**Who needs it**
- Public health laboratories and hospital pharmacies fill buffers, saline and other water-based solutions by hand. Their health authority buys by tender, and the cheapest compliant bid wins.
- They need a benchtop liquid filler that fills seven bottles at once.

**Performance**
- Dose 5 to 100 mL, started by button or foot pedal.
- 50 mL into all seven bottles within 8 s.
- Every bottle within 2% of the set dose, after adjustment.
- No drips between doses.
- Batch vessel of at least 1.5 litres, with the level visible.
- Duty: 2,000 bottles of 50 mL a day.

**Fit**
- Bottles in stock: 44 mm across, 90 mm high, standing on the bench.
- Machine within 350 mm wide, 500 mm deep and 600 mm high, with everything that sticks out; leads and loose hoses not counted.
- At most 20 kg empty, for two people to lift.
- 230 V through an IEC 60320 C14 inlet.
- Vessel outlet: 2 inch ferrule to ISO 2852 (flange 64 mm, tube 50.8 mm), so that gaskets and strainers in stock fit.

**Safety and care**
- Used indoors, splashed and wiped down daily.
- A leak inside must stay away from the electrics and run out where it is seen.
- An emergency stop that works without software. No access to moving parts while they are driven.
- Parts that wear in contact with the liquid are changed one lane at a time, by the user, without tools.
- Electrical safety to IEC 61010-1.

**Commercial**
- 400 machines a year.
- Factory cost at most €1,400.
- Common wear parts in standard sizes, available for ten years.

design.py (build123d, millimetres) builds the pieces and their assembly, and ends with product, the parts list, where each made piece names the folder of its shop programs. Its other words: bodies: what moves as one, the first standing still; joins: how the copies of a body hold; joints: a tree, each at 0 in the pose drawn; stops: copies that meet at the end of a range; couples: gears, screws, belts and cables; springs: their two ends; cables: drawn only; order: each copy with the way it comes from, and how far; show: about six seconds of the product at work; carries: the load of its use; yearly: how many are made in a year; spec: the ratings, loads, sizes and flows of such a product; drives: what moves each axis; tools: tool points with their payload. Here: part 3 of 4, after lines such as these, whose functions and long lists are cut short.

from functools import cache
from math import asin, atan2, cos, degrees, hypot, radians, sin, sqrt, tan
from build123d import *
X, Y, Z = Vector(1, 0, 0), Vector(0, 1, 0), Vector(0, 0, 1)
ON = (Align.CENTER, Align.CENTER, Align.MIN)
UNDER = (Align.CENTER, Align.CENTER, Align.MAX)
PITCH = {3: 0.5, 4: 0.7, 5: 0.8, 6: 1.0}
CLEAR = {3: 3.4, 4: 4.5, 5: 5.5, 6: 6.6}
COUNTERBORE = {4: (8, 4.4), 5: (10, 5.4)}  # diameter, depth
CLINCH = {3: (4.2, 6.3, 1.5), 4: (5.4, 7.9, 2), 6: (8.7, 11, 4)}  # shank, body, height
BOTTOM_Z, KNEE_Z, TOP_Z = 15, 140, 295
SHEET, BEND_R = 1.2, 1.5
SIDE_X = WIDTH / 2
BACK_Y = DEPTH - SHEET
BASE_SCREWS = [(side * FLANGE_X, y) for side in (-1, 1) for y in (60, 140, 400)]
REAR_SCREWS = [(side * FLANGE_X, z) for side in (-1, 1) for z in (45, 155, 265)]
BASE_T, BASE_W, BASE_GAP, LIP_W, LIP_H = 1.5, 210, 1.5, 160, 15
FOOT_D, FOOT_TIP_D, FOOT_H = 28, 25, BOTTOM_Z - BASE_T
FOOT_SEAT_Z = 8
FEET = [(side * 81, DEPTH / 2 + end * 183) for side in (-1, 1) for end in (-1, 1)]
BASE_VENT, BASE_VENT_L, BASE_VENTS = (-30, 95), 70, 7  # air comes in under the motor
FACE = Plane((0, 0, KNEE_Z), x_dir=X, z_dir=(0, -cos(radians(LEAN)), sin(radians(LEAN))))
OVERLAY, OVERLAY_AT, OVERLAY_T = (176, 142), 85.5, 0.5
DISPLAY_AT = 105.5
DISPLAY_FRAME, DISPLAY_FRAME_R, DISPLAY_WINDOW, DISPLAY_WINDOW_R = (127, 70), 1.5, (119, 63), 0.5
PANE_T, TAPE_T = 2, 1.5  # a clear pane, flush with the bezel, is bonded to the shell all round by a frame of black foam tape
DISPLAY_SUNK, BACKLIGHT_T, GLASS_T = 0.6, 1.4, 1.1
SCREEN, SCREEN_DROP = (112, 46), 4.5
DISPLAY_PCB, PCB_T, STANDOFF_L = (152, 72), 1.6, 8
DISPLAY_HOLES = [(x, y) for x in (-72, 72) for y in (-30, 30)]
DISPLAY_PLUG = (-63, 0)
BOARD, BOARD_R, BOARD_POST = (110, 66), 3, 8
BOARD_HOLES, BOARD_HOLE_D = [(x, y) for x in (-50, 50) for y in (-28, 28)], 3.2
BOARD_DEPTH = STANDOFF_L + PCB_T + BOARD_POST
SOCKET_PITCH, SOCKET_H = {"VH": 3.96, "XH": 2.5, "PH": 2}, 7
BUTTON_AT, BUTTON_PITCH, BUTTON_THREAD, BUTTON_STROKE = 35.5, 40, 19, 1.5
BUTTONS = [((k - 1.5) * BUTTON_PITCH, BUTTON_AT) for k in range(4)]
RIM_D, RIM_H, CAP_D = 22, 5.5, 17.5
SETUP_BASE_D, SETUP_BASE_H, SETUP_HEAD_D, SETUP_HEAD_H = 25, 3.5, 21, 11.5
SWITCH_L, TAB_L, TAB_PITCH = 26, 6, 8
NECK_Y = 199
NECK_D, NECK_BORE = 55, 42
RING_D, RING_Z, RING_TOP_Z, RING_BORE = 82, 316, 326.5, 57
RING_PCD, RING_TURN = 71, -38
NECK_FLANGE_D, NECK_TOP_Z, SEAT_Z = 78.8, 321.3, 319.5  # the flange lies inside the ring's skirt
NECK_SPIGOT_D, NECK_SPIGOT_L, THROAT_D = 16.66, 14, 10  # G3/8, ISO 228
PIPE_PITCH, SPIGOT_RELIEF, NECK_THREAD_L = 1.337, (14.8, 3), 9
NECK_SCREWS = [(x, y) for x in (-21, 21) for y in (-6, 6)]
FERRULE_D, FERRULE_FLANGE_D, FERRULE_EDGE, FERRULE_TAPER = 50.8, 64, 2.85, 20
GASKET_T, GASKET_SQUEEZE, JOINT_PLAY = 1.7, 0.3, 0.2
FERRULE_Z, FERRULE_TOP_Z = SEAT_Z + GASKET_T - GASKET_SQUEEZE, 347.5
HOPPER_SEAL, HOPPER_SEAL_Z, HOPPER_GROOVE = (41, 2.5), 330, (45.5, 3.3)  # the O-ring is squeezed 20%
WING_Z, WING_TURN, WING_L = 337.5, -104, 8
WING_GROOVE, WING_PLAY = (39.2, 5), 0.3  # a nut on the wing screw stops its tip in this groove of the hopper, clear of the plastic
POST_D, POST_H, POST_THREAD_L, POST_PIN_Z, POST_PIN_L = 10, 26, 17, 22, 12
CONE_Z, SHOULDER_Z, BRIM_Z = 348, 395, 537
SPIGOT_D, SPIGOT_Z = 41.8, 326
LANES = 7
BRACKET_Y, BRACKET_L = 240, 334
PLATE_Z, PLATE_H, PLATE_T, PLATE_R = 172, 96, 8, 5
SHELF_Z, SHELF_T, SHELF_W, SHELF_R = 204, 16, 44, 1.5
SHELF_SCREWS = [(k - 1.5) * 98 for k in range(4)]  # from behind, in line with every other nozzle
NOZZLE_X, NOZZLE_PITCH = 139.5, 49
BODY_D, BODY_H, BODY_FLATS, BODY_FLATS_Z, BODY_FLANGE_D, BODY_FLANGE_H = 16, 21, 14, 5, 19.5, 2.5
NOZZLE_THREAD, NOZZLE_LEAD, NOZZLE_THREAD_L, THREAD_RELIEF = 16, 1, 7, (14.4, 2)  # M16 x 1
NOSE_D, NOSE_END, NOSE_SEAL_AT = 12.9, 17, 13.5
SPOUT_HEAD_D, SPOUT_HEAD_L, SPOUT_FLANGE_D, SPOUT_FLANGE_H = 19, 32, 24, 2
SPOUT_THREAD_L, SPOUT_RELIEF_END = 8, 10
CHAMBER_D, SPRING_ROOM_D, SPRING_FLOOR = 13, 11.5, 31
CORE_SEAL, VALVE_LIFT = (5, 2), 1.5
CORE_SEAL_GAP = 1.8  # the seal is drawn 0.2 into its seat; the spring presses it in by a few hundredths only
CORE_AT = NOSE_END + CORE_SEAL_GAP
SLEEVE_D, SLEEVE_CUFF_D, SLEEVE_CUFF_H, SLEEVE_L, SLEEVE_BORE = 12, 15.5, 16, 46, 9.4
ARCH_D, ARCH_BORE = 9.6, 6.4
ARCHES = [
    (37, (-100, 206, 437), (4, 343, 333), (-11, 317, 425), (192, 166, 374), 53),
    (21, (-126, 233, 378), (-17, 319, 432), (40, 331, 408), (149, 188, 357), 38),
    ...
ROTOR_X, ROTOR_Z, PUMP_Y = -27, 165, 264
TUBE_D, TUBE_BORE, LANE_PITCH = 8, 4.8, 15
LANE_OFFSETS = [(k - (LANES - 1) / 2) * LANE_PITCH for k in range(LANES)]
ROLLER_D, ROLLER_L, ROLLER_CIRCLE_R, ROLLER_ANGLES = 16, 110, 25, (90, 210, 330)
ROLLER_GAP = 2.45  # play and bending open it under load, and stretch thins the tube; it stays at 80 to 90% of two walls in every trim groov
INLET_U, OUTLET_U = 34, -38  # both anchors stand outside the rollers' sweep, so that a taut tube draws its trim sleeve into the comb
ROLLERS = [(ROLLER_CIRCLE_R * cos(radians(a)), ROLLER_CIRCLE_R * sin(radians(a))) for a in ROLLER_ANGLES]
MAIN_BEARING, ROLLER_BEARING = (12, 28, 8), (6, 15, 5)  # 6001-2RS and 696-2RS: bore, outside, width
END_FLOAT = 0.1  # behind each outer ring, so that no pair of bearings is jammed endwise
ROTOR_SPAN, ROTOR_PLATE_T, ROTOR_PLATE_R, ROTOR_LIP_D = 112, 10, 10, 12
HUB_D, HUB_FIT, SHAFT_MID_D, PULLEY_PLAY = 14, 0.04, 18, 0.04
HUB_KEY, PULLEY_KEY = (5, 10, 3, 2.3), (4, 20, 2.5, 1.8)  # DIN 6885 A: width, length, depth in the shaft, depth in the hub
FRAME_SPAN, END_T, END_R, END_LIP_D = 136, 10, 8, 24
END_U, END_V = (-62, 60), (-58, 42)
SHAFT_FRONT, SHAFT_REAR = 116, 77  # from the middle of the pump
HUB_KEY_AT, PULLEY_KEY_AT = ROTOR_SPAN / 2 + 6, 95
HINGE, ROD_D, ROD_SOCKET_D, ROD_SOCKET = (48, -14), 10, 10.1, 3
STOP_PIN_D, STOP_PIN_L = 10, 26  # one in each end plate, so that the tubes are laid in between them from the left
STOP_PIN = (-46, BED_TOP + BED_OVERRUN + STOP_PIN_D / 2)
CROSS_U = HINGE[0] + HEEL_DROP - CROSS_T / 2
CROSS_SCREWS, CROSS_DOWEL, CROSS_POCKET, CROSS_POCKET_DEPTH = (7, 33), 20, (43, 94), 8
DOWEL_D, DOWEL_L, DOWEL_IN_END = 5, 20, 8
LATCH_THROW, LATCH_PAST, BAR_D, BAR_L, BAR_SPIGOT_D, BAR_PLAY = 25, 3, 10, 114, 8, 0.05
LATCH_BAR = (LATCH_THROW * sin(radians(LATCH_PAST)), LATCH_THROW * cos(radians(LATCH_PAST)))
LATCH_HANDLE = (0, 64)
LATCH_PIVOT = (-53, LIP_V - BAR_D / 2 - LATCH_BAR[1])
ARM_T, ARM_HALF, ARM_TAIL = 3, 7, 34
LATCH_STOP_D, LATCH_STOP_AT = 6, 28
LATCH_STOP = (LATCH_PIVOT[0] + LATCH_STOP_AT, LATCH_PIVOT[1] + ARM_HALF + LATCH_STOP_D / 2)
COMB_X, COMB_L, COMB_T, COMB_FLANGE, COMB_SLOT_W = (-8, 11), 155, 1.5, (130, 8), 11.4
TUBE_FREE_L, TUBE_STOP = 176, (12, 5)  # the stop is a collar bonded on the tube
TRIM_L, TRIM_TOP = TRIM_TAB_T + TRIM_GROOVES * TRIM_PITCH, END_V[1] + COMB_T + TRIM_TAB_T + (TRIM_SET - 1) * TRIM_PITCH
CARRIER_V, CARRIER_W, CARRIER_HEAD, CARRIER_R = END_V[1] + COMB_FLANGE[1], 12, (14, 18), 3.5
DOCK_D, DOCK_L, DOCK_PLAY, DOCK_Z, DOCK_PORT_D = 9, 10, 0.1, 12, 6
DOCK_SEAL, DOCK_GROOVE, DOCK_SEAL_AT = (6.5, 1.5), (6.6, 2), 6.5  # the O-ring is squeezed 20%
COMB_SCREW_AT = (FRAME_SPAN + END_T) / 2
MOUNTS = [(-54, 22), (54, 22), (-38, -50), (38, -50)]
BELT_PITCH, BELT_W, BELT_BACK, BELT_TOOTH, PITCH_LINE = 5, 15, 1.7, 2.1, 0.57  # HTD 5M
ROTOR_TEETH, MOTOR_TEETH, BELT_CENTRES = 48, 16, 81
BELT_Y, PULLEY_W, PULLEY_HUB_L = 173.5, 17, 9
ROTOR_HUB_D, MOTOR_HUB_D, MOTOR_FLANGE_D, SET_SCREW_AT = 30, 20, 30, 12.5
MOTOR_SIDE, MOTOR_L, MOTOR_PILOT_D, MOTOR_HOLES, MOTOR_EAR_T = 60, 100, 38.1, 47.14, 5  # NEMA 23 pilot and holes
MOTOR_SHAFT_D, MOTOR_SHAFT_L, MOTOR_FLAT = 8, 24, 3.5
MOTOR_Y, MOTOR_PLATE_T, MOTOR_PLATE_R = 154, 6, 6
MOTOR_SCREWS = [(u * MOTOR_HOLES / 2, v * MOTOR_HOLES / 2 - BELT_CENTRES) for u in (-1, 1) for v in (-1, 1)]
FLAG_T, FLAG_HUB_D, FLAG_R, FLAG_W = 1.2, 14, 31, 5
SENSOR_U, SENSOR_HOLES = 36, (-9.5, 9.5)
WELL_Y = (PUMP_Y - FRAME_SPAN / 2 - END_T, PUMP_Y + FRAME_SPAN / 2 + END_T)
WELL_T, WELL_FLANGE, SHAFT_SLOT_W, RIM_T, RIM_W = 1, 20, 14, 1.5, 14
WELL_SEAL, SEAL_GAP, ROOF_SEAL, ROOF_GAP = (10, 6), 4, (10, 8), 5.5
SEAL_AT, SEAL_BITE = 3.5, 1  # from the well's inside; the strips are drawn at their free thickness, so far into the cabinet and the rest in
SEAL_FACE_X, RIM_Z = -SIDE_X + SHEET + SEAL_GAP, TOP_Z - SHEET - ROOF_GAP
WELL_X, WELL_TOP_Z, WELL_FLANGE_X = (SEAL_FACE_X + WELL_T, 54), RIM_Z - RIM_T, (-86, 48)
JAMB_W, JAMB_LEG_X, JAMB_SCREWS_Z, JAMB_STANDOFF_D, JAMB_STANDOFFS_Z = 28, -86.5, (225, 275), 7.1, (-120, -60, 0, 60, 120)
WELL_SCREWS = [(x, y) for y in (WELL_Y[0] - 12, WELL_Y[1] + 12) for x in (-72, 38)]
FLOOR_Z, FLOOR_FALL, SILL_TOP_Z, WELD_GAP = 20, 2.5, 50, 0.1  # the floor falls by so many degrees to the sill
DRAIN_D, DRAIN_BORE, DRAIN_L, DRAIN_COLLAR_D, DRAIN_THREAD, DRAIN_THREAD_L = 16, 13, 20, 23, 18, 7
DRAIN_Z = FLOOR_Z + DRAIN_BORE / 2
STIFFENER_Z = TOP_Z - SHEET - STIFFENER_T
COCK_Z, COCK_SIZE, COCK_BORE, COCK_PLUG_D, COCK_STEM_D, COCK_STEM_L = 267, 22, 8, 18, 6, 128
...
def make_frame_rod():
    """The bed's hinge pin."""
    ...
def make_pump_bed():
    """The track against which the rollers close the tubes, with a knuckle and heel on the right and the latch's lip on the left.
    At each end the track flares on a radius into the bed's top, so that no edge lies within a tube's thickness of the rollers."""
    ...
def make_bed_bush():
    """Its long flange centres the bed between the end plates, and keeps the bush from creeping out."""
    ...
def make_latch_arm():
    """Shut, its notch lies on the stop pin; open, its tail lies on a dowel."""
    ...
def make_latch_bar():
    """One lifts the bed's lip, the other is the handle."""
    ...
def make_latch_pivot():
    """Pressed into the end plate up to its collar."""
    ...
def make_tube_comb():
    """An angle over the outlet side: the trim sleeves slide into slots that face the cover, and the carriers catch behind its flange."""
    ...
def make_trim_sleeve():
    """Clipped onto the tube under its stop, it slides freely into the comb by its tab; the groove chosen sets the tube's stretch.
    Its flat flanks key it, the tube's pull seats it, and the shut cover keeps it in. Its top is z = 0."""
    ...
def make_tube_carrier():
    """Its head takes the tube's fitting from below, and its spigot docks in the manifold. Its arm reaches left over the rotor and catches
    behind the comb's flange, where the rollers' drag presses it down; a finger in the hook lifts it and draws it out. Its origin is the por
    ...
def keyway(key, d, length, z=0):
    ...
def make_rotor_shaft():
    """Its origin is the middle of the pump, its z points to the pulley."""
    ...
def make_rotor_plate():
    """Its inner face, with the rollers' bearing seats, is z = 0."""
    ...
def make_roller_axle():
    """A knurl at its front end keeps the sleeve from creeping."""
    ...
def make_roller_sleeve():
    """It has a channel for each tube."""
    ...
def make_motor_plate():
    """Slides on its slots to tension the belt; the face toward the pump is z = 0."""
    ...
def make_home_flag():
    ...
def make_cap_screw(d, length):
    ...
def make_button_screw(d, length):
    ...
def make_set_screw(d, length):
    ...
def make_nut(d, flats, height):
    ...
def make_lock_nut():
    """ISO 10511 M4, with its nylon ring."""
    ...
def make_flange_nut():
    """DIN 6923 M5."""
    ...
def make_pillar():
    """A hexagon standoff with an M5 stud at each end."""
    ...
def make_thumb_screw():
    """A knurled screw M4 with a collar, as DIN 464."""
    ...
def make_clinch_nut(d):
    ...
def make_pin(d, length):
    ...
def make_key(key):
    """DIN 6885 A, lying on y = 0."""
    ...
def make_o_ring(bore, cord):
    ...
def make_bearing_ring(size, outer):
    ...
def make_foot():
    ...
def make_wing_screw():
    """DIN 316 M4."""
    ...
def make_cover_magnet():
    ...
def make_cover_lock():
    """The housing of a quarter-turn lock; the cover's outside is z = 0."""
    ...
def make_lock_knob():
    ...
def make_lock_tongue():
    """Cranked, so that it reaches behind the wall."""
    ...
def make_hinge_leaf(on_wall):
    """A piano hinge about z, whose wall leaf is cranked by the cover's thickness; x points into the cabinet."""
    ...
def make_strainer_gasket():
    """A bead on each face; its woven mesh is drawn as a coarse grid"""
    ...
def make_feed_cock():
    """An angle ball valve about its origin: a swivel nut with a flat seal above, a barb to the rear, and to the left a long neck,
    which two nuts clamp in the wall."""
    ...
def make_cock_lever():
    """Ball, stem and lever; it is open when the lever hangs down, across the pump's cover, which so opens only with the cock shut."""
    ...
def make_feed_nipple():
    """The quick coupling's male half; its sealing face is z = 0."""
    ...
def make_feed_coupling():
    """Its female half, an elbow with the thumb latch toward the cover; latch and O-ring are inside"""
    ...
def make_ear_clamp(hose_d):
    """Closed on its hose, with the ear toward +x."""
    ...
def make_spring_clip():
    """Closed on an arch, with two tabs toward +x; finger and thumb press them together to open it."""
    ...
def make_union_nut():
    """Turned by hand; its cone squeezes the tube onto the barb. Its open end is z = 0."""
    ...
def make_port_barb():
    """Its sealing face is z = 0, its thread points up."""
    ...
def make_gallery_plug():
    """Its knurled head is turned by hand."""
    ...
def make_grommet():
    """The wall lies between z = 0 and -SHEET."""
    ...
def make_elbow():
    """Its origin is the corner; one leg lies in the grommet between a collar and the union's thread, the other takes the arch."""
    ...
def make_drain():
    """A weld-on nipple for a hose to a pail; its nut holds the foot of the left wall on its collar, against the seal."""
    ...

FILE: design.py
def make_well_seal():
    """A sponge strip down the front flange, along the sill and up the rear flange."""
    (width, thick), left = WELL_SEAL, -SIDE_X + SHEET - SEAL_BITE
    span = WELL_Y[1] - WELL_Y[0] + 2 * SEAL_AT
    with BuildPart() as seal:
        with BuildSketch(Plane.YZ.offset(left)), Locations((PUMP_Y, RIM_Z)):
            Rectangle(span + 2 * width, RIM_Z - SILL_TOP_Z + width, align=(Align.CENTER, Align.MAX))
            Rectangle(span, RIM_Z - SILL_TOP_Z, align=(Align.CENTER, Align.MAX), mode=Mode.SUBTRACT)
        extrude(amount=thick)
    return seal.part


def make_roof_seal():
    """A sponge strip round the rim. Its ends lie on the well seal's and reach the left wall, so that the two close the loop."""
    width, thick = ROOF_SEAL
    with BuildPart() as seal:
        extrude(round_well(SEAL_AT, SEAL_AT + width, -SIDE_X + SHEET - SEAL_BITE), -thick)
    return seal.part


def make_display_seal():
    with BuildPart() as seal:
        slab(DISPLAY_FRAME, DISPLAY_FRAME_R, TAPE_T)
        slab(DISPLAY_WINDOW, DISPLAY_WINDOW_R, TAPE_T, mode=Mode.SUBTRACT)
    return seal.part


def hose(path, outside, bore):
    with BuildPart() as part:
        with BuildSketch(Plane(path @ 0, z_dir=path % 0)):
            Circle(outside / 2)
            Circle(bore / 2, mode=Mode.SUBTRACT)
        sweep(path=path)
    return part.part

def make_pump_tube():
    """From its carrier down, taut round two rollers, up to its stop, and out to the left wall; it is drawn round where a roller flattens it"""
    (roller_u, roller_v), wrap = ROLLERS[2], (ROLLER_D + ROLLER_GAP) / 2
    inlet, outlet = CARRIER_V - PORT_HEX_H - UNION_THREAD_L, OUTLET_Z - ROTOR_Z
    nut, sleeve = (INLET_U, inlet - TUBE_BARB_L - 2), (OUTLET_U, TRIM_TOP - TRIM_L - 2)

    def corner(u, v):
        """Where the run from this point to the nearer roller meets the run between the two."""
        lean = atan2(abs(u) - roller_u, v - roller_v) - asin(wrap / hypot(abs(u) - roller_u, v - roller_v))
        return u / abs(u) * (roller_u + wrap * tan(radians(45) - lean / 2)), roller_v - wrap
    with BuildLine() as path:
        FilletPolyline((INLET_U, inlet), nut, corner(*nut), corner(*sleeve), sleeve, (OUTLET_U, outlet), (OUTLET_X - ROTOR_X, outlet),
                       radius=(OUTLET_BEND_R, wrap, wrap, OUTLET_BEND_R, OUTLET_BEND_R))
    soft, stop = hose(path.wire(), TUBE_D, TUBE_BORE), ring_piece(TUBE_STOP[0], TUBE_D - 1, TUBE_STOP[1])
    with BuildPart() as tube:
        add(soft)
        with Locations(at((OUTLET_U, TRIM_TOP, 0), Y)):
            add(stop)
    return tube.part


def make_feed_hose():
    """From the cock's barb to the coupling's; its origin is the middle of the cock."""
    end = FEED_END - Vector(0, NECK_Y, COCK_Z)
    with BuildLine() as path:
        FilletPolyline(Y * COCK_SIZE / 2, end + FEED_WAY * end.X / sin(radians(FEED_TURN)), end, radius=FEED_BEND_R)
    return hose(path.wire(), FEED_D, FEED_BORE)


def make_arch(lane):
    """Its origin is its end on the nozzle."""
    rise, *controls, drop = ARCHES[lane]
    nozzle, elbow = Vector(NOZZLE_X, NOZZLE_Y[lane], SHELF_Z + BODY_H), Vector(ELBOW_X, LANE_Y[lane], OUTLET_Z + ELBOW_RISE)
    start, end = elbow + Z * ELBOW_BARB - nozzle, Z * SLEEVE_L
    with BuildLine() as path:
        Line(elbow - nozzle, start)
        Bezier(start, start + Z * rise, *[Vector(p) - nozzle for p in controls], end + Z * drop, end)
        Line(end, (0, 0, 0))
    return hose(path.wire(), ARCH_D, ARCH_BORE)


# ================================================================ bought parts: drive
def pulley_teeth(teeth):
    with BuildSketch() as wheel:
        Circle(pulley_r(teeth))
        with PolarLocations(pulley_r(teeth) - 0.6, teeth):
            Circle(1.6, mode=Mode.SUBTRACT)
    extrude(wheel.sketch, PULLEY_W / 2, both=True)


def make_rotor_pulley():
    """The belt's middle is z = 0."""
    top = PULLEY_W / 2 + PULLEY_HUB_L
    with BuildPart() as pulley:
        pulley_teeth(ROTOR_TEETH)
        holes([at((0, 0, side * PULLEY_W / 2), side * Z) for side in SIDES], 62, 5.5)
        with Locations((0, 0, -PULLEY_W / 2)):
            Cylinder(ROTOR_HUB_D / 2, PULLEY_W + PULLEY_HUB_L, align=ON)
        holes(level([(0, 0)], top), MAIN_BEARING[0], 2 * top)
        keyway(PULLEY_KEY, MAIN_BEARING[0], 2 * top, -top)
        holes([at((0, ROTOR_HUB_D / 2, SET_SCREW_AT), Y)], 4, ROTOR_HUB_D / 2)
    return pulley.part


def make_motor_pulley():
    top = PULLEY_W / 2 + PULLEY_HUB_L - 1
    with BuildPart() as pulley:
        pulley_teeth(MOTOR_TEETH)
        with Locations(*[(0, 0, side * (PULLEY_W + 1) / 2) for side in SIDES]):
            Cylinder(MOTOR_FLANGE_D / 2, 1)
        Cylinder(MOTOR_HUB_D / 2, top, align=ON)
        holes(level([(0, 0)], top), MOTOR_SHAFT_D, 2 * top)
        holes([at((0, MOTOR_HUB_D / 2, SET_SCREW_AT), Y)], 4, MOTOR_HUB_D / 2)
    return pulley.part


def make_belt():
    """Teeth are drawn on its two free runs; on the pulleys they lie in the grooves"""
    large, small = pulley_r(ROTOR_TEETH), pulley_r(MOTOR_TEETH)
    lean = (large - small) / BELT_CENTRES
    normal = Vector(sqrt(1 - lean**2), -lean)
    with BuildPart() as belt:
        with BuildSketch():
            for grow, mode in ((BELT_BACK, Mode.ADD), (0, Mode.SUBTRACT)):
                a, b = normal * (large + grow), normal * (small + grow) - Y * BELT_CENTRES
                with BuildLine():
                    ThreePointArc(a, (0, large + grow), (-a.X, a.Y))
                    Line((-a.X, a.Y), (-b.X, b.Y))
                    ThreePointArc((-b.X, b.Y), (0, -BELT_CENTRES - small - grow), b)
                    Line(b, a)
                make_face(mode=mode)
            teeth = [a + (b - a).normalized() * (15 + k * BELT_PITCH) - normal * (BELT_TOOTH - 1.5) for k in range(11)]
            with Locations(*[(side * p.X, p.Y) for p in teeth for side in SIDES]):
                Circle(1.5)
        extrude(amount=BELT_W / 2, both=True)
    return belt.part


def make_motor():
    """Its face is z = 0, its body lies toward +z."""
    corners = [(u, v + BELT_CENTRES) for u, v in MOTOR_SCREWS]
    with BuildPart() as motor:
        slab((MOTOR_SIDE, MOTOR_SIDE), 4, MOTOR_L)
        Cylinder(MOTOR_PILOT_D / 2, 1.6, align=UNDER)
        for u, v in corners:
            slab((20, 20), 5, MOTOR_L, Pos(u * 1.2, v * 1.2, MOTOR_EAR_T), Mode.SUBTRACT)
        holes(level(corners, MOTOR_EAR_T), 5.2, MOTOR_EAR_T)
        holes([at((0, 0, -1.6), -Z)], MOTOR_SHAFT_D + 0.1, MOTOR_L - 4)
        with Locations((0, MOTOR_SIDE / 2, MOTOR_L - 12)):
            Box(16, 20, 12)
    return motor.part


def make_motor_shaft():
    with BuildPart() as shaft:
        with Locations((0, 0, -MOTOR_SHAFT_L)):
            Cylinder(MOTOR_SHAFT_D / 2, MOTOR_SHAFT_L + MOTOR_L - 6, align=ON)
        with Locations((0, MOTOR_FLAT + 1, -3)):
            Box(MOTOR_SHAFT_D, 2, MOTOR_SHAFT_L, align=UNDER, mode=Mode.SUBTRACT)
    return shaft.part


def make_home_sensor():
    """A fork that opens toward -x, on a foot with two holes."""
    slot = SHAFT_FRONT + FLAG_T / 2 - (PUMP_Y - MOTOR_Y)
    with BuildPart() as sensor:
        slab((8, 26), 3, 3)
        with Locations((-2, 0)):
            Box(20, 7, slot + 6.5, align=ON)
        with Locations((-8, 0, slot)):
            Box(10, 7, 5, mode=Mode.SUBTRACT)
        holes(level([(0, v) for v in SENSOR_HOLES], 3), 3.2, 3)
    return sensor.part


# ================================================================ bought parts: electrics
def make_display():
    """Steel frame and circuit board of the module; the control face is z = 0."""
    back = -STANDOFF_L - PCB_T
    with BuildPart() as display:
        slab(DISPLAY_WINDOW, DISPLAY_WINDOW_R, STANDOFF_L - DISPLAY_SUNK, Pos(0, 0, -STANDOFF_L))
        slab(DISPLAY_PCB, 2, PCB_T, Pos(0, 0, back))
        with Locations(*level(BOARD_HOLES, back)):
            Cylinder(3, BOARD_POST, align=UNDER)
        with Locations((*DISPLAY_PLUG, back)):
            Box(6, 5 * SOCKET_PITCH["XH"], SOCKET_H, align=UNDER)
        holes(level(DISPLAY_HOLES, -STANDOFF_L), CLEAR[3], PCB_T)
        holes([at((x, y, -BOARD_DEPTH), -Z) for x, y in BOARD_HOLES], 3, BOARD_POST)
    return display.part


def make_display_backlight():
    with BuildPart() as backlight:
        slab(DISPLAY_WINDOW, DISPLAY_WINDOW_R, BACKLIGHT_T)
        slab(SCREEN, 0.5, BACKLIGHT_T, Pos(0, -SCREEN_DROP), Mode.SUBTRACT)
    return backlight.part


def make_display_glass():
    with BuildPart() as glass:
        slab(SCREEN, 0.5, GLASS_T)
    return glass.part


def switch_body(thread, length):
    """The threaded barrel and the two solder tabs of a panel switch whose rim stands on z = 0."""
    Cylinder(thread / 2, 12, align=UNDER)
    Cylinder(thread / 2 - 1, length, align=UNDER)
    with Locations(*[(side * TAB_PITCH / 2, 0, -length) for side in SIDES]):
        Box(0.8, 2.8, TAB_L, align=UNDER)


def make_button():
    with BuildPart() as button:
        Cylinder(RIM_D / 2, RIM_H, align=ON)
        chamfer(round_edges(button, RIM_D, RIM_H), 0.8)
        switch_body(BUTTON_THREAD, SWITCH_L)
        holes(level([(0, 0)], RIM_H), CAP_D + 0.2, RIM_H - 1)
    return button.part


def make_button_cap():
    with BuildPart() as cap:
        with Locations((0, 0, 1 + BUTTON_STROKE)):
            Cylinder(CAP_D / 2, RIM_H - 0.7 - BUTTON_STROKE, align=ON)
        fillet(cap.edges().group_by(Axis.Z)[-1], 0.6)
    return cap.part


def mushroom_base(base_d, base_h, thread, length):
    with BuildPart() as base:
        Cylinder(base_d / 2, base_h, align=ON)
        fillet(round_edges(base, base_d, base_h), 1)
        switch_body(thread, length)
        holes(level([(0, 0)], base_h), 12.2, base_h + 10)
    return base.part


def mushroom_head(head_d, top, base_h, stroke):
    with BuildPart() as head:
        with Locations((0, 0, top)):
            Cylinder(head_d / 2, top - base_h - stroke, align=UNDER)
            fillet(round_edges(head, head_d, top), head_d / 14)
            Cylinder(6, top + 4, align=UNDER)
    return head.part


def make_pedal_socket():
    with BuildPart() as socket:
        Cylinder(7.5, 2, align=ON)
        Cylinder(PEDAL_THREAD / 2, 7, align=ON)
        Cylinder(PEDAL_THREAD / 2, 10, align=UNDER)
        holes(level([(0, 0)], 7), 9, 8)
        with Locations((-2, 0, -1), (2, 0, -1)):
            Cylinder(0.6, 6, align=ON)
            Cylinder(0.9, 14, align=UNDER)
    return socket.part


def make_mains_inlet():
    with BuildPart() as inlet:
        slab((48, 56), 5, 3)
        slab((INLET_CUT[0] - 0.6, INLET_CUT[1] - 0.6), 1.5, -24)
        slab((24, 16.5), 3, -16, Pos(0, -13, 3), Mode.SUBTRACT)
        with Locations((-7, -14.5, -13), (0, -10.5, -13), (7, -14.5, -13)):
            Box(2, 4, 13, align=ON)
        slab((22, 7), 1, 1, Pos(0, 2, 3))
        slab((19, 13), 1, 4, Pos(0, 15, 3))
        with Locations(*[(x, y, -24) for x, y in INLET_TABS]):
            Box(4.8, 0.8, TAB_L, align=UNDER)
        holes(level([(x, 0) for x in INLET_HOLES], 3), CLEAR[3], 3)
    return inlet.part


def make_fan():
    corners = [(x * FAN_HOLES / 2, y * FAN_HOLES / 2) for x in SIDES for y in SIDES]
    with BuildPart() as fan:
        slab((FAN_SIDE, FAN_SIDE), 4, FAN_T)
        holes(level([(0, 0)], FAN_T), FAN_SIDE - 3, FAN_T)
        holes(level(corners, FAN_T), CLEAR[4], FAN_T)
        with Locations((0, 0, 2)):
            Cylinder(13, FAN_T - 2, align=ON)
        with Locations((0, 0, FAN_T - 1)), PolarLocations(20, 4):
            Box(18, 3, 2)
        with Locations((0, 0, 7.5)), PolarLocations(19.5, 7):
            Box(15, 13, 1, rotation=(40, 0, 0))
    return fan.part


def make_supply():
    """Stands on its long edge, its terminal strip toward the rear."""
    thick, length, height = SUPPLY
    with BuildPart() as supply:
        Box(*SUPPLY, align=ON)
        with Locations((-thick / 2 + 3, length / 2, 3)):
            Box(thick, 16, height, align=(Align.MIN, Align.MAX, Align.MIN), mode=Mode.SUBTRACT)
        with Locations((-4, length / 2 - 8, 8)):
            Box(16, 16, 9 * TERMINAL_PITCH + 2, align=ON)
        holes([at((4, length / 2 - 8, terminal_z(k)), X) for k in range(9)], 7, 3)
        with Locations((thick / 2, -8, height / 2)), Locations(*[(0, 12 * k, 0) for k in range(-7, 8)]):
            Box(2, 4, 85, mode=Mode.SUBTRACT)
        holes([at((x, y, 0), -Z) for x, y in SUPPLY_HOLES], 4, 6)
    return supply.part


def terminal_z(k):
    """The supply's terminals from below: L, N, earth, three of 0 V, three of 48 V."""
    return 9 + (k + 0.5) * TERMINAL_PITCH


def make_driver():
    width, length, height = DRIVER
    with BuildPart() as driver:
        Box(width, length, 3, align=ON)
        Box(width, length - 18, height, align=ON)
        with Locations(*[(-33 + 6 * k, 0, 12) for k in range(4)]):
            Box(3.5, length, height, align=ON, mode=Mode.SUBTRACT)
        with Locations(*[(DRIVER_PLUG_X, side * DRIVER_PLUG_Y, height) for side in SIDES]):
            Box(12, 32, DRIVER_PLUG_H, align=ON)
        with BuildSketch(), Locations(*[(0, side * length / 2) for side in SIDES]):
            SlotCenterToCenter(length - 2 * DRIVER_HOLES[1], CLEAR[4], rotation=90)
        extrude(amount=3, mode=Mode.SUBTRACT)
    return driver.part


def make_relay():
    with BuildPart() as relay:
        slab((70, 14), 6, 2)
        slab(RELAY[:2], 2, RELAY[2])
        with Locations(*[(x, y, RELAY[2]) for x, y in RELAY_TABS]):
            Box(0.8, 6.3, TAB_L, align=ON)
        holes(level([(x, 0) for x in RELAY_HOLES], 2), CLEAR[4], 2)
    return relay.part


def make_cover_switch():
    """A sealed reed switch, which senses the cover's magnet through the left wall, whose steel is not magnetic."""
    with BuildPart() as switch:
        slab((14, 28), 2, 3)
        with Locations((-5, 0)):
            Box(4, 26, 6, align=ON)
        holes(level([(0, z) for z in REED_HOLES], 3), 3.2, 3)
    return switch.part


def make_cable_clip():
    """A self-adhesive saddle; the cables run through it along x."""
    with BuildPart() as clip:
        slab((20, 38), 2, 1.5)
        Box(8, 32, 11, align=ON)
        with Locations((0, 0, 1.5)):
            Box(8, 29, 8, align=ON, mode=Mode.SUBTRACT)
    return clip.part


def make_earth_lug():
    """A ring terminal with its crimp barrel along x."""
    with BuildPart() as lug:
        Cylinder(4.5, LUG_T, align=ON)
        Box(LUG_L, 4, LUG_T, align=(Align.MIN, Align.CENTER, Align.MIN))
        with Locations((LUG_L - 4, 0)):
            Box(8, 4, LUG_BARREL, align=ON)
        holes(level([(0, 0)], LUG_T), 4.3, LUG_T)
    return lug.part


def make_toothed_washer():
    with BuildPart() as washer:
        add(ring_piece(8, 4.3, LOCK_WASHER_T))
        with PolarLocations(4, 11):
            Box(2, 0.5, LOCK_WASHER_T, align=ON, mode=Mode.SUBTRACT)
    return washer.part


# ================================================================ assembly
INNER, OUTER = FRAME_SPAN / 2, FRAME_SPAN / 2 + END_T  # the end plates' faces, from the middle of the pump
MOTOR_FACE, BELT_AT = PUMP_Y - MOTOR_Y, PUMP_Y - BELT_Y
LATCH_BARS = [(LATCH_PIVOT[0] + u, LATCH_PIVOT[1] + v) for u, v in (LATCH_BAR, LATCH_HANDLE)]
SHELF_UNDER_Z = SHELF_Z - SHELF_T
BOARD_PLACE = on_face(0, DISPLAY_AT, -BOARD_DEPTH, flip=True)
BUTTON_PLACES = [on_face(x, y, OVERLAY_T) for x, y in BUTTONS]
POST_HOLE = 1
BASE_EARTH, PANEL_EARTHS = Pos(*EARTH_AT, BOTTOM_Z), [on_rear(*COVER_EARTH_AT, inside=True), at((-SIDE_X + SHEET, *WALL_EARTH_AT), X)]
# The inlet's earth lead lies lowest on the stud, under a nut of its own; the three bonding leads lie above that nut.
LUGS = [BASE_EARTH * Location((0, 0, k * LUG_T + (LOCK_WASHER_T + NUT_H) * (k > 0)), (0, 0, turn)) for k, turn in enumerate(LUG_TURNS)]
LUGS += [place * Rot(0, 0, turn) for place, turn in zip(PANEL_EARTHS, (-90, 90))]
LUG_TOPS = [lug * Pos(0, 0, LUG_T) for lug in LUGS[:1] + LUGS[-3:]]
CLIPS = [at((SIDE_X - SHEET, y, SIGNAL_Z), -X) for y in CLIP_Y] + [at((WELL_X[1] + WELL_T, y, POWER_Z), X) for y in CLIP_Y]
CLIPS += [at((REED_CLIP_AT[0], WELL_Y[0] - WELL_T, REED_CLIP_AT[1]), -Y, Z), at((-SIDE_X, *STOP_CLIP_AT), X, Z)]
WING_PLACE = on_neck(WING_Z, WING_TURN)
MANIFOLD_PLACE = Pos(ROTOR_X + MANIFOLD_U, PUMP_Y, ROTOR_Z + MANIFOLD_V)
FEED_PLACE = MANIFOLD_PLACE * Location((GALLERY_X, FEED_Y - PUMP_Y, MANIFOLD_H), (0, 0, -FEED_TURN))
JAMB_Y = WELL_Y[0] - 2 * WELL_T  # the outside of the jamb's leg


def twin(u, v, front):
    """The places at the front and at the rear of the pump, each with its z outward."""
    return [in_pump(u, v, front, side) for side in SIDES]


def on_nozzles(z):
    return [Pos(NOZZLE_X, y, z) for y in NOZZLE_Y]


def placed(places, piece):
    return [place * piece for place in places]


if __name__ == "__main__":
    clinch3, clinch4, screw4 = make_clinch_nut(3), make_clinch_nut(4), make_button_screw(4, 6)
    button, cap = make_button(), make_button_cap()
    main_bearings = twin(0, 0, INNER - END_FLOAT)
    roller_bearings = [place for u, v in ROLLERS for place in twin(u, v, ROTOR_SPAN / 2 - END_FLOAT)]
    comb = Pos(ROTOR_X + OUTLET_U, PUMP_Y, ROTOR_Z + END_V[1])
    ports = [Pos(ROTOR_X + INLET_U, y, ROTOR_Z + CARRIER_V) for y in LANE_Y]
    union_nut, cock_nut = make_union_nut(), make_nut(COCK_NECK_D, *COCK_PANEL_NUT)
    ring_holes = [on_neck(RING_TOP_Z, RING_TURN) * Pos(x, y) for x, y in RING_HOLES]
    post = ring_holes.pop(POST_HOLE) * Rot(0, 0, 90 * POST_HOLE)
    assembly = Compound(children=[
        Location() * make_base(),  # Base-1
        Pos(*BASE_VENT, BOTTOM_Z) * make_vent_baffle(),  # Vent baffle-1
        *placed(level(FEET, BOTTOM_Z), make_clinch_nut(6)),  # Foot nut
        *placed(level(FEET, 0), make_foot()),  # Foot
        *placed([at((x, y, FOOT_SEAT_Z), -Z) for x, y in FEET], make_cap_screw(6, 12)),  # Foot screw
        *placed([at((x, y, FOOT_H), -Z) for x, y in CHASSIS_NUTS], clinch4),  # Chassis nut
        Location() * make_shell(),  # Shell-1
        Location() * make_left_wall(),  # Left wall-1
        Location() * make_right_wall(),  # Right wall-1
        on_neck(STIFFENER_Z) * make_top_stiffener(),  # Top stiffener-1
        *placed([at((SIDE_X - SHEET, y, PLATE_Z), -X) for y, z in BRACKET_SCREWS[::2]], make_side_stiffener()),  # Side stiffener
        *placed(level(BASE_SCREWS, BOTTOM_Z + SHEET), clinch4),  # Flange nut
        *placed([at((x, y, FOOT_H), -Z) for x, y in BASE_SCREWS], screw4),  # Base screw
        Location() * make_rear_cover(),  # Rear cover-1
        Location() * make_fan_hood(),  # Fan hood-1
        *placed([at((x, BACK_Y - SHEET, z), -Y) for x, z in REAR_SCREWS], clinch4),  # Rear nut
        *placed([on_rear(*p) for p in REAR_SCREWS], screw4),  # Rear screw
        Location() * make_partition(),  # Partition-1
        *placed(level(WELL_SCREWS, BOTTOM_Z + WELL_T), screw4),  # Partition screw
        Location((WELL_X[0], PUMP_Y, FLOOR_Z), (0, -FLOOR_FALL, 0)) * make_well_floor(),  # Well floor-1
        at((SEAL_FACE_X, 0, 0), X) * make_well_sill(),  # Well sill-1
        Pos(0, 0, WELL_TOP_Z) * make_well_rim(),  # Well rim-1
        Location() * make_well_jamb(),  # Well jamb-1
        *placed([at((x, WELL_Y[0], z), Y) for x, z in JAMB_SCREWS], clinch3),  # Jamb nut
        *placed([at((x, JAMB_Y, z), -Y) for x, z in JAMB_SCREWS], make_cap_screw(3, 6)),  # Jamb screw
        *placed([at((WELL_X[0], y, z), -X) for y, z in STANDOFFS], ring_piece(JAMB_STANDOFF_D, 4, WELL_T + SEAL_GAP)),  # Seal standoff
        *placed([at((-SIDE_X, y, z), -X) for y, z in SEAL_SCREWS], make_button_screw(4, 8)),  # Seal screw
        at((SEAL_FACE_X, PUMP_Y, DRAIN_Z), -X) * make_drain(),  # Drain-1
        at((-SIDE_X, PUMP_Y, DRAIN_Z), -X) * make_nut(DRAIN_THREAD, 24, 4),  # Drain nut-1
        Location() * make_well_seal(),  # Well seal-1
        Pos(0, 0, TOP_Z - SHEET + SEAL_BITE) * make_roof_seal(),  # Roof seal-1
        Location() * make_pump_cover(),  # Pump cover-1
        Pos(HINGE_X, HINGE_Y, DOOR_MID_Z) * make_hinge_leaf(True),  # Hinge wall leaf-1
        Pos(HINGE_X, HINGE_Y, DOOR_MID_Z) * make_hinge_leaf(False),  # Hinge cover leaf-1
        *placed([at((-SIDE_X, y, z), X) for y, z in DOOR_LEAF_SCREWS], clinch4),  # Cover nut
        *placed([at((-SIDE_X - HINGE_T, y, z), -X) for y, z in WALL_LEAF_SCREWS], make_button_screw(4, 8)),  # Wall leaf screw
        *placed([at((-SIDE_X - SHEET - HINGE_T, y, z), -X) for y, z in DOOR_LEAF_SCREWS], screw4),  # Cover leaf screw
        LOCK_PLACE * make_cover_lock(),  # Cover lock-1
        LOCK_PLACE * make_lock_knob(),  # Lock knob-1
        LOCK_PLACE * make_lock_tongue(),  # Lock tongue-1
        at((-SIDE_X, *LOCK_AT), X) * make_nut(LOCK_THREAD, 20, 3),  # Cover lock nut-1
        at((-SIDE_X - SHEET, *MAGNET_AT), -X) * make_cover_magnet(),  # Cover magnet-1
        Location() * make_service_cover(),  # Service cover-1
        *placed([at((-SIDE_X + SHEET, y, z), X) for y, z in SERVICE_SCREWS], clinch4),  # Service nut
        *placed([at((-SIDE_X - SHEET, y, z), -X) for y, z in SERVICE_SCREWS], screw4),  # Service screw

        on_face(0, 0) * make_overlay(),  # Overlay-1
        on_face(0, DISPLAY_AT, OVERLAY_T) * make_bezel(),  # Bezel-1
        on_face(0, DISPLAY_AT) * make_display_seal(),  # Display seal-1
        on_face(0, DISPLAY_AT, TAPE_T) * make_display_window(),  # Display window-1
        *placed([on_face(x, DISPLAY_AT + y, flip=True) for x, y in DISPLAY_HOLES], ring_piece(CLINCH[3][0], 3, STANDOFF_L)),  # Display standoff
        on_face(0, DISPLAY_AT) * make_display(),  # Display-1
        on_face(0, DISPLAY_AT, -DISPLAY_SUNK) * make_display_backlight(),  # Display backlight-1
        on_face(0, DISPLAY_AT - SCREEN_DROP, -DISPLAY_SUNK) * make_display_glass(),  # Display glass-1
        *placed([on_face(x, DISPLAY_AT + y, -STANDOFF_L - PCB_T, flip=True) for x, y in DISPLAY_HOLES], make_cap_screw(3, 6)),  # Display screw
        BOARD_PLACE * make_control_board(),  # Control board-1
        *placed([BOARD_PLACE * Pos(x, y, PCB_T) for x, y in BOARD_HOLES], make_cap_screw(3, 6)),  # Board screw
        BUTTON_PLACES[0] * button,  # Start button-1
        BUTTON_PLACES[0] * cap,  # Start cap-1
        BUTTON_PLACES[1] * button,  # Stop button-1
        BUTTON_PLACES[1] * cap,  # Stop cap-1
        BUTTON_PLACES[2] * button,  # Mode button-1
        BUTTON_PLACES[2] * cap,  # Mode cap-1
        BUTTON_PLACES[3] * mushroom_base(SETUP_BASE_D, SETUP_BASE_H, BUTTON_THREAD, SWITCH_L),  # Setup button-1
        BUTTON_PLACES[3] * mushroom_head(SETUP_HEAD_D, SETUP_HEAD_H, SETUP_BASE_H, BUTTON_STROKE),  # Setup cap-1
        *placed([on_face(x, y, -SHEET, flip=True) for x, y in BUTTONS], make_nut(BUTTON_THREAD, 22, 3)),  # Button nut

        on_neck(TOP_Z) * make_neck(),  # Neck-1
        *placed([at((x, NECK_Y + y, STIFFENER_Z), -Z) for x, y in NECK_SCREWS], make_cap_screw(4, 12)),  # Neck screw
        on_neck(SEAT_Z - GASKET_SQUEEZE / 2) * make_strainer_gasket(),  # Strainer gasket-1
        on_neck(FERRULE_Z, WING_TURN) * make_ferrule(),  # Ferrule-1
        on_neck(RING_Z, RING_TURN) * make_clamp_ring(),  # Clamp ring-1
        *placed(ring_holes, make_cap_screw(4, 10)),  # Ring screw
        post * make_thumb_post(),  # Thumb post-1
        post * at((-POST_D / 2, 0, POST_PIN_Z), X) * make_pin(3, POST_PIN_L),  # Post pin-1
        on_neck(HOPPER_SEAL_Z) * make_o_ring(*HOPPER_SEAL),  # Hopper seal-1
        on_neck(SPIGOT_Z) * make_hopper(),  # Hopper-1
        on_neck(BRIM_Z) * make_hopper_lid(),  # Hopper lid-1
        on_neck(SPIGOT_Z) * make_liquid(),  # Liquid-1
        WING_PLACE * at((WING_GROOVE[0] / 2 + WING_PLAY + WING_L, 0, 0), X) * Rot(0, 0, 20) * make_wing_screw(),  # Wing screw-1
        WING_PLACE * at((FERRULE_D / 2, 0, 0), X) * make_nut(4, 7, 2),  # Wing stop nut-1
        on_neck(COCK_Z) * make_feed_cock(),  # Feed cock-1

        on_neck(COCK_Z) * make_cock_lever(),  # Cock lever-1
        at((-SIDE_X, NECK_Y, COCK_Z), -X, Z) * cock_nut,  # Cock nut-1
        at((-SIDE_X + SHEET, NECK_Y, COCK_Z), X, Z) * cock_nut,  # Cock back nut-1
        on_neck(COCK_Z) * make_feed_hose(),  # Feed hose-1
        at((0, NECK_Y + COCK_SIZE / 2 + 3, COCK_Z), Y, -Z) * make_ear_clamp(FEED_D),  # Feed clamp-1
        at(FEED_END + 3 * FEED_WAY, FEED_WAY, -Z) * make_ear_clamp(FEED_D),  # Feed clamp-2
        FEED_PLACE * make_feed_coupling(),  # Feed coupling-1
        FEED_PLACE * make_feed_nipple(),  # Feed nipple-1
        MANIFOLD_PLACE * make_manifold(),  # Manifold-1
        *placed([MANIFOLD_PLACE * place for place in level(MANIFOLD_SCREWS, MANIFOLD_H)], make_thumb_screw()),  # Manifold screw
        *placed([MANIFOLD_PLACE * at((GALLERY_X, side * MANIFOLD_L / 2, GALLERY_Z), side * Y) for side in SIDES], make_gallery_plug()),  # Gallery plug
        *placed(ports, make_tube_carrier()),  # Tube carrier
        *placed([port * at((CARRIER_HEAD[0] / 2 + DOCK_SEAL_AT, 0, DOCK_Z), X) for port in ports], make_o_ring(*DOCK_SEAL)),  # Carrier seal
        *placed(ports, make_port_barb()),  # Port barb
        *placed([port * at((0, 0, -PORT_HEX_H - UNION_GAP), -Z) for port in ports], union_nut),  # Inlet clamp
        *placed([at((OUTLET_X - UNION_THREAD_L + UNION_GAP, y, OUTLET_Z), X) for y in LANE_Y], union_nut),  # Outlet clamp
        *placed([at((ELBOW_X, y, OUTLET_Z + ELBOW_RISE + 0.5), Z, -X) for y in LANE_Y], make_spring_clip()),  # Arch clamp
        *placed([in_pump(0, 0, -offset) for offset in LANE_OFFSETS], make_pump_tube()),  # Pump tube
        *placed([at((-SIDE_X, y, OUTLET_Z), -X) for y in LANE_Y], make_grommet()),  # Grommet
        *placed([Pos(ELBOW_X, y, OUTLET_Z) for y in LANE_Y], make_elbow()),  # Elbow
        on_nozzles(SHELF_Z + BODY_H)[0] * make_arch(0),  # Arch A-1
        on_nozzles(SHELF_Z + BODY_H)[1] * make_arch(1),  # Arch B-1
        on_nozzles(SHELF_Z + BODY_H)[2] * make_arch(2),  # Arch C-1
        on_nozzles(SHELF_Z + BODY_H)[3] * make_arch(3),  # Arch D-1
        on_nozzles(SHELF_Z + BODY_H)[4] * make_arch(4),  # Arch E-1
        on_nozzles(SHELF_Z + BODY_H)[5] * make_arch(5),  # Arch F-1
        on_nozzles(SHELF_Z + BODY_H)[6] * make_arch(6),  # Arch G-1

        at((SIDE_X, BRACKET_Y, PLATE_Z), X) * make_back_plate(),  # Back plate-1
        *placed([at((SIDE_X + PLATE_T, y, z), X) for y, z in BRACKET_SCREWS], make_button_screw(5, 16)),  # Bracket screw
        at((SIDE_X + PLATE_T, BRACKET_Y, SHELF_Z), Z, Y) * make_shelf(),  # Shelf-1
        *placed([at((SIDE_X + COUNTERBORE[5][1], BRACKET_Y + y, SHELF_Z - SHELF_T / 2), -X) for y in SHELF_SCREWS], make_cap_screw(5, 12)),  # Shelf screw
        *placed(on_nozzles(SHELF_Z), make_nozzle_body()),  # Nozzle body
        *placed(on_nozzles(SHELF_UNDER_Z - NOSE_SEAL_AT), make_o_ring(10, 1.5)),  # Nozzle seal
        *placed(on_nozzles(SHELF_UNDER_Z), make_nozzle_spout()),  # Nozzle spout
        *placed(on_nozzles(SHELF_UNDER_Z - SPOUT_HEAD_L), make_collar()),  # Collar
        *placed(on_nozzles(SHELF_UNDER_Z - CORE_AT), make_valve_core()),  # Valve core
        *placed(on_nozzles(SHELF_UNDER_Z - CORE_AT + CORE_SEAL_GAP / 2), make_o_ring(*CORE_SEAL)),  # Valve seal
        *placed(on_nozzles(SHELF_UNDER_Z - SPRING_FLOOR), make_valve_spring()),  # Valve spring
        *placed(on_nozzles(SHELF_Z + BODY_H), make_sleeve()),  # Sleeve

        in_pump(0, 0, INNER) * make_front_end_plate(),  # Front end plate-1
        in_pump(0, 0, -INNER) * make_rear_end_plate(),  # Rear end plate-1
        in_pump(CROSS_U, 0, 0) * make_cross_plate(),  # Cross plate-1
        *placed([place for v in CROSS_SCREWS for place in twin(CROSS_U, v, OUTER - COUNTERBORE[5][1])], make_cap_screw(5, 16)),  # Cross screw
        *placed(twin(CROSS_U, CROSS_DOWEL, INNER + DOWEL_IN_END - DOWEL_L), make_pin(DOWEL_D, DOWEL_L)),  # Cross dowel
        in_pump(*HINGE, 0) * make_frame_rod(),  # Frame rod-1
        *placed(twin(*HINGE, OUTER - COUNTERBORE[4][1]), make_cap_screw(4, 10)),  # Rod screw
        *placed(twin(*STOP_PIN, INNER + DOWEL_IN_END - STOP_PIN_L), make_pin(STOP_PIN_D, STOP_PIN_L)),  # Stop pin
        *placed(main_bearings, make_bearing_ring(MAIN_BEARING, outer=True)),  # Main bearing outer
        *placed(main_bearings, make_bearing_ring(MAIN_BEARING, outer=False)),  # Main bearing inner
        in_pump(0, 0, 0) * make_rotor_shaft(),  # Rotor shaft-1
        *placed(twin(0, HUB_D / 2 - HUB_KEY[2], HUB_KEY_AT), make_key(HUB_KEY)),  # Hub key
        *placed(twin(0, 0, ROTOR_SPAN / 2), make_rotor_plate()),  # Rotor plate
        *placed(roller_bearings, make_bearing_ring(ROLLER_BEARING, outer=True)),  # Roller bearing outer
        *placed(roller_bearings, make_bearing_ring(ROLLER_BEARING, outer=False)),  # Roller bearing inner
        *placed([in_pump(u, v, 0) for u, v in ROLLERS], make_roller_axle()),  # Roller axle
        *placed([in_pump(u, v, -ROLLER_L / 2) for u, v in ROLLERS], make_roller_sleeve()),  # Roller sleeve
        in_pump(0, 0, 0) * make_pump_bed(),  # Pump bed-1
        *placed(twin(*HINGE, ROLLER_L / 2), make_bed_bush()),  # Bed bush
        *placed(twin(*LATCH_PIVOT, INNER), make_latch_pivot()),  # Latch pivot
        *placed(twin(*LATCH_STOP, INNER + DOWEL_IN_END - DOWEL_L), make_pin(LATCH_STOP_D, DOWEL_L)),  # Latch stop
        *placed([in_pump(*LATCH_PIVOT, BAR_L / 2), in_pump(*LATCH_PIVOT, -BAR_L / 2 - ARM_T)], make_latch_arm()),  # Latch arm
        *placed([in_pump(u, v, 0) for u, v in LATCH_BARS], make_latch_bar()),  # Latch bar
        *placed([place for u, v in LATCH_BARS for place in twin(u, v, BAR_L / 2 + ARM_T)], make_button_screw(5, 10)),  # Latch screw
        comb * make_tube_comb(),  # Tube comb-1
        *placed([comb * Pos(0, end * COMB_SCREW_AT, COMB_T) for end in SIDES], make_cap_screw(4, 10)),  # Comb screw
        *placed([comb * Pos(0, lane, TRIM_TOP - END_V[1]) for lane in LANE_OFFSETS], make_trim_sleeve()),  # Trim sleeve
        *placed([in_pump(u, v, OUTER + WELL_T, -1) for u, v in MOUNTS], make_button_screw(5, 10)),  # Pump screw

        in_pump(0, MAIN_BEARING[0] / 2 - PULLEY_KEY[2], PULLEY_KEY_AT) * make_key(PULLEY_KEY),  # Pulley key-1
        in_pump(0, 0, BELT_AT) * make_rotor_pulley(),  # Rotor pulley-1
        in_pump(0, -BELT_CENTRES, BELT_AT) * make_motor_pulley(),  # Motor pulley-1
        in_pump(0, 0, BELT_AT) * at((0, MAIN_BEARING[0] / 2 - PULLEY_KEY[2] + PULLEY_KEY[0] + 6, SET_SCREW_AT), Y) * make_set_screw(4, 6),  # Set screw-1
        in_pump(0, -BELT_CENTRES, BELT_AT) * at((0, MOTOR_FLAT + 6, SET_SCREW_AT), Y) * make_set_screw(4, 6),  # Set screw-2
        in_pump(0, 0, BELT_AT) * make_belt(),  # Belt-1
        *placed([in_pump(u, v, OUTER + WELL_T) for u, v in MOUNTS], make_pillar()),  # Pillar
        in_pump(0, 0, MOTOR_FACE - MOTOR_PLATE_T) * make_motor_plate(),  # Motor plate-1
        *placed([in_pump(u, v, MOTOR_FACE) for u, v in MOUNTS], make_flange_nut()),  # Pillar nut
        at((*JACK_AT, FOOT_H), -Z) * make_cap_screw(3, 25),  # Tension screw-1
        in_pump(0, -BELT_CENTRES, MOTOR_FACE) * make_motor(),  # Motor-1
        in_pump(0, -BELT_CENTRES, MOTOR_FACE) * make_motor_shaft(),  # Motor shaft-1
        *placed([in_pump(u, v, MOTOR_FACE + MOTOR_EAR_T) for u, v in MOTOR_SCREWS], make_cap_screw(5, 12)),  # Motor screw
        in_pump(0, 0, SHAFT_FRONT) * make_home_flag(),  # Home flag-1
        in_pump(0, 0, SHAFT_FRONT + FLAG_T) * make_button_screw(4, 8),  # Flag screw-1
        in_pump(SENSOR_U, 0, MOTOR_FACE) * make_home_sensor(),  # Home sensor-1
        *placed([in_pump(SENSOR_U, v, MOTOR_FACE + 3) for v in SENSOR_HOLES], make_cap_screw(3, 8)),  # Sensor screw

        Pos(*SUPPLY_AT, BOTTOM_Z) * make_supply(),  # Power supply-1
        *placed([at((x, y, FOOT_H), -Z) for x, y in SUPPLY_SCREWS], screw4),  # Supply screw
        Pos(*DRIVER_AT, BOTTOM_Z) * make_driver(),  # Stepper driver-1
        *placed(level(DRIVER_SCREWS, BOTTOM_Z + 3), make_cap_screw(4, 8)),  # Driver screw
        Pos(*RELAY_AT, BOTTOM_Z) * make_relay(),  # Relay-1
        *placed(level(RELAY_SCREWS, BOTTOM_Z + 2), make_cap_screw(4, 6)),  # Relay screw
        at((REED_AT[0], JAMB_Y, REED_AT[1]), -Y) * make_cover_switch(),  # Cover switch-1
        *placed([at((x, WELL_Y[0], z), Y) for x, z in REED_SCREWS], clinch3),  # Switch nut
        *placed([at((x, JAMB_Y - 3, z), -Y) for x, z in REED_SCREWS], make_cap_screw(3, 8)),  # Switch screw
        on_rear(*INLET_AT) * make_mains_inlet(),  # Mains inlet-1
        *placed([on_rear(*p, inside=True) for p in INLET_SCREWS], clinch3),  # Inlet nut
        *placed([on_rear(*p) * Pos(0, 0, 3) for p in INLET_SCREWS], make_cap_screw(3, 6)),  # Inlet screw
        on_rear(*FAN_AT, inside=True) * make_fan(),  # Fan-1
        *placed([on_rear(*p, inside=True) * Pos(0, 0, -SHEET) for p in FAN_STUDS], make_pin(4, 25)),  # Fan stud
        *placed([on_rear(*p, inside=True) * Pos(0, 0, FAN_T) for p in FAN_STUDS], ring_piece(9, 4.3, WASHER_T)),  # Fan washer
        *placed([on_rear(*p, inside=True) * Pos(0, 0, FAN_T + WASHER_T) for p in FAN_STUDS], make_lock_nut()),  # Fan nut
        STOP_PLACE * mushroom_base(29, 10, STOP_THREAD, STOP_L),  # Emergency stop-1
        STOP_PLACE * mushroom_head(38, 26, 10, STOP_STROKE),  # Emergency stop head-1
        at((-SIDE_X, *STOP_AT), X) * make_nut(STOP_THREAD, 27, 4),  # Emergency stop nut-1
        on_rear(*PEDAL_AT) * make_pedal_socket(),  # Pedal socket-1
        on_rear(*PEDAL_AT, inside=True) * make_nut(PEDAL_THREAD, 18, 6),  # Pedal socket nut-1
        BASE_EARTH * Pos(0, 0, -BASE_T) * make_pin(4, 15),  # Earth stud-1
        *placed([place * Pos(0, 0, -SHEET) for place in PANEL_EARTHS], make_pin(4, 8)),  # Bonding stud
        *placed(LUGS, make_earth_lug()),  # Earth lug
        *placed(LUG_TOPS, make_toothed_washer()),  # Toothed washer
        *placed([top * Pos(0, 0, LOCK_WASHER_T) for top in LUG_TOPS], make_nut(4, 7, NUT_H)),  # Earth nut
        *placed(CLIPS, make_cable_clip()),  # Cable clip
    ])


# ================================================================ product
def copies(name, count, first=1):
    return [f"{name}-{k}" for k in range(first, first + count)]


def made(material, finish, *names, **more):
    return {name: {"folder": name.lower().replace(" ", "_"), "material": material, "finish": finish, **more} for name in names}


def standard(size, *names):
    return {name: {"bought": size, "finish": "stainless steel"} for name in names}


def bought(name, what, finish, material, grams=None, **more):
    return {name: {"bought": what, "finish": finish, "material": material, **({"grams": grams} if grams else {}), **more}}


def thread(male, d, pitch, start, end):
    return {"male": male, "d": d, "pitch": pitch, "from": list(start), "to": list(end)}


def axial(male, d, pitch, z0, z1):
    return [thread(male, d, pitch, (0, 0, z0), (0, 0, z1))]


def xyz(place, x=0, y=0, z=0):
    return [round(v, 2) for v in (place * Pos(x, y, z)).position]


def pump_point(u, v):
    return [ROTOR_X + u, PUMP_Y, ROTOR_Z + v]


def joined(firsts, seconds, how):
    """Joins two lists pair by pair, or each copy of a list to one copy."""
    return [[a, b, how] for a, b in zip(firsts, [seconds] * len(firsts) if isinstance(seconds, str) else seconds)]


def put(names, way=None, travel=20, **more):
    return {"put": [names] if isinstance(names, str) else names, **({"from": [round(v, 4) for v in way], "travel": travel} if way else {}), **more}


def bearing(kind, k):
    return [f"{kind} bearing {ring}-{k}" for ring in ("outer", "inner")]


def group(name, *steps):
    return {"group": name, "steps": list(steps)}


def cable(d, colour, *corners):
    """A lead that runs straight from corner to corner, and bends round each."""
    corners = [Vector(corner) for corner in corners]
    ways = [(b - a).normalized() for a, b in zip(corners, corners[1:])]
    points = [(corners[0], ways[0])]
    for corner, before, after in zip(corners[1:], ways, ways[1:]):
        reach = CABLE_BEND * d * tan(radians(before.get_angle(after)) / 2)
        points += [(corner - before * reach, before), (corner + after * reach, after)]
    points.append((corners[-1], ways[-1]))
    return {"d": d, "finish": f"{colour} plastic", "through": [["frame", [round(v, 2) for v in p], [round(v, 4) for v in way]] for p, way in points]}


OUT = FACE.z_dir
BUTTON_NAMES = ["Start", "Stop", "Mode", "Setup"]
BUTTON_COLOURS = ["#d0403f", "#16a56c", "#35b683", "#dc5a57"]
ARCH_NAMES = [f"Arch {letter}" for letter in "ABCDEFG"]
LANE_NUMBERS = range(1, LANES + 1)
JAMB_STANDOFFS, SILL_STANDOFFS = copies("Seal standoff", 4, 2), ["Seal standoff-1", *copies("Seal standoff", 5, 6)]
ROLLER_SPIN = -(ROLLER_CIRCLE_R + ROLLER_D / 2) / (ROLLER_D / 2)
MOTOR_NAME = "stepper motor 60 x 100 with NEMA 23 flange, 1.8 deg, 4.2 A, 4 N m holding"
DISPLAY_NAME = "graphic LCD module 240 x 96, blue backlight, serial, 5 V 0.6 W"
HINGE_NAME = "stainless offset piano hinge 160 x 48"
LOCK_NAME = "quarter-turn cam lock M16 with wing knob and detent"
COCK_NAME = "angle ball valve with long neck M12x1 and two panel nuts, G3/8 swivel nut to 10 mm barb, bore 8, PTFE seats"
COUPLING_NAME = "quick coupling with thumb latch, G1/4 to 10 mm barbed elbow, bore 8"
UNION_NAME = "knurled union nut M10x1, a hand-tight hose clamp for 8 mm tube"
STOP_NAME = "latching emergency stop button 22 mm, normally closed, 60 V 3 A"

pieces = {
    **made("stainless steel 304", "brushed stainless steel", "Shell", "Left wall", "Right wall", "Top stiffener", "Side stiffener", "Base", "Rear cover"),
    **made("stainless steel 304", "brushed stainless steel", "Partition", "Pump cover", "Service cover", "Fan hood", "Latch arm", "Home flag"),
    **made("stainless steel 304", "stainless steel", "Well floor", "Well sill", "Well jamb", "Well rim", "Tube comb", "Vent baffle"),
    **made("stainless steel 304", "stainless steel", "Clamp ring", "Valve spring"),
    **made("stainless steel 304", "stainless steel", "Thumb post", threads=axial(True, 4, PITCH[4], -2, -POST_THREAD_L)),
    **made("stainless steel 316", "stainless steel", "Valve core"),
    **made("stainless steel 316", "stainless steel", "Ferrule",
           threads=[thread(False, 4, PITCH[4], (FERRULE_D / 2, 0, WING_Z - FERRULE_Z), (NECK_BORE / 2, 0, WING_Z - FERRULE_Z))]),
    **made("stainless steel 316", "stainless steel", "Neck", threads=axial(True, NECK_SPIGOT_D, PIPE_PITCH, -SHEET - SPIGOT_RELIEF[1], -NECK_SPIGOT_L)),
    **made("stainless steel 316", "stainless steel", "Nozzle body", threads=axial(True, NOZZLE_THREAD, NOZZLE_LEAD, -SHELF_T + 1, -SHELF_T - NOZZLE_THREAD_L)),
    **made("stainless steel 316", "stainless steel", "Nozzle spout", threads=axial(False, NOZZLE_THREAD, NOZZLE_LEAD, 0, -SPOUT_THREAD_L)),
    **made("stainless steel 303", "stainless steel", "Rotor shaft", "Roller axle", "Frame rod", "Latch bar", "Latch pivot"),
    **made("aluminium 6061-T6", "aluminium", "Front end plate", "Rear end plate", "Cross plate", "Rotor plate", "Pump bed", "Motor plate"),
    **made("aluminium 6061-T6", "black anodised", "Back plate", "Shelf"),
    **made("acetal (POM)", "#e6e6e6 plastic", "Collar", "Bed bush", "Trim sleeve", "Tube carrier", "Manifold"),
    **made("copolyester", "clear", "Hopper", "Hopper lid"),
    **made("PC", "clear", "Display window"),
    **made("silicone", "#1ba7d1 rubber", "Sleeve"),
    **made("PET", "#efece2 plastic", "Roller sleeve"),
    **made("PET", "#a9c2d1 plastic", "Overlay"),
    **made("ABS", "#d9dcdc plastic", "Bezel"),
    **made("FR4", "green plastic", "Control board"),

    **standard("ISO4762 M3x6", "Display screw", "Board screw", "Jamb screw", "Inlet screw"), **standard("ISO4762 M3x8", "Sensor screw", "Switch screw"),
    **standard("ISO4762 M3x25", "Tension screw"), **standard("ISO4762 M4x6", "Relay screw"), **standard("ISO4762 M4x8", "Driver screw"),
    **standard("ISO4762 M4x10", "Ring screw", "Rod screw", "Comb screw"), **standard("ISO4762 M4x12", "Neck screw"),
    **standard("ISO4762 M5x12", "Shelf screw", "Motor screw"), **standard("ISO4762 M5x16", "Cross screw"), **standard("ISO4762 M6x12", "Foot screw"),
    **standard("ISO7380 M4x6", "Cover leaf screw", "Supply screw", "Base screw", "Rear screw", "Partition screw", "Service screw"),
    **standard("ISO7380 M4x8", "Flag screw", "Seal screw", "Wall leaf screw"), **standard("ISO7089 M4", "Fan washer"), **standard("ISO10511 M4", "Fan nut"),
    **standard("STUD M4x25", "Fan stud"), **standard("ISO7380 M5x10", "Latch screw", "Pump screw"), **standard("ISO7380 M5x16", "Bracket screw"),
    **standard("ISO4026 M4x6", "Set screw"), **standard("ISO4032 M4", "Earth nut"), **standard("ISO4035 M4", "Wing stop nut"),
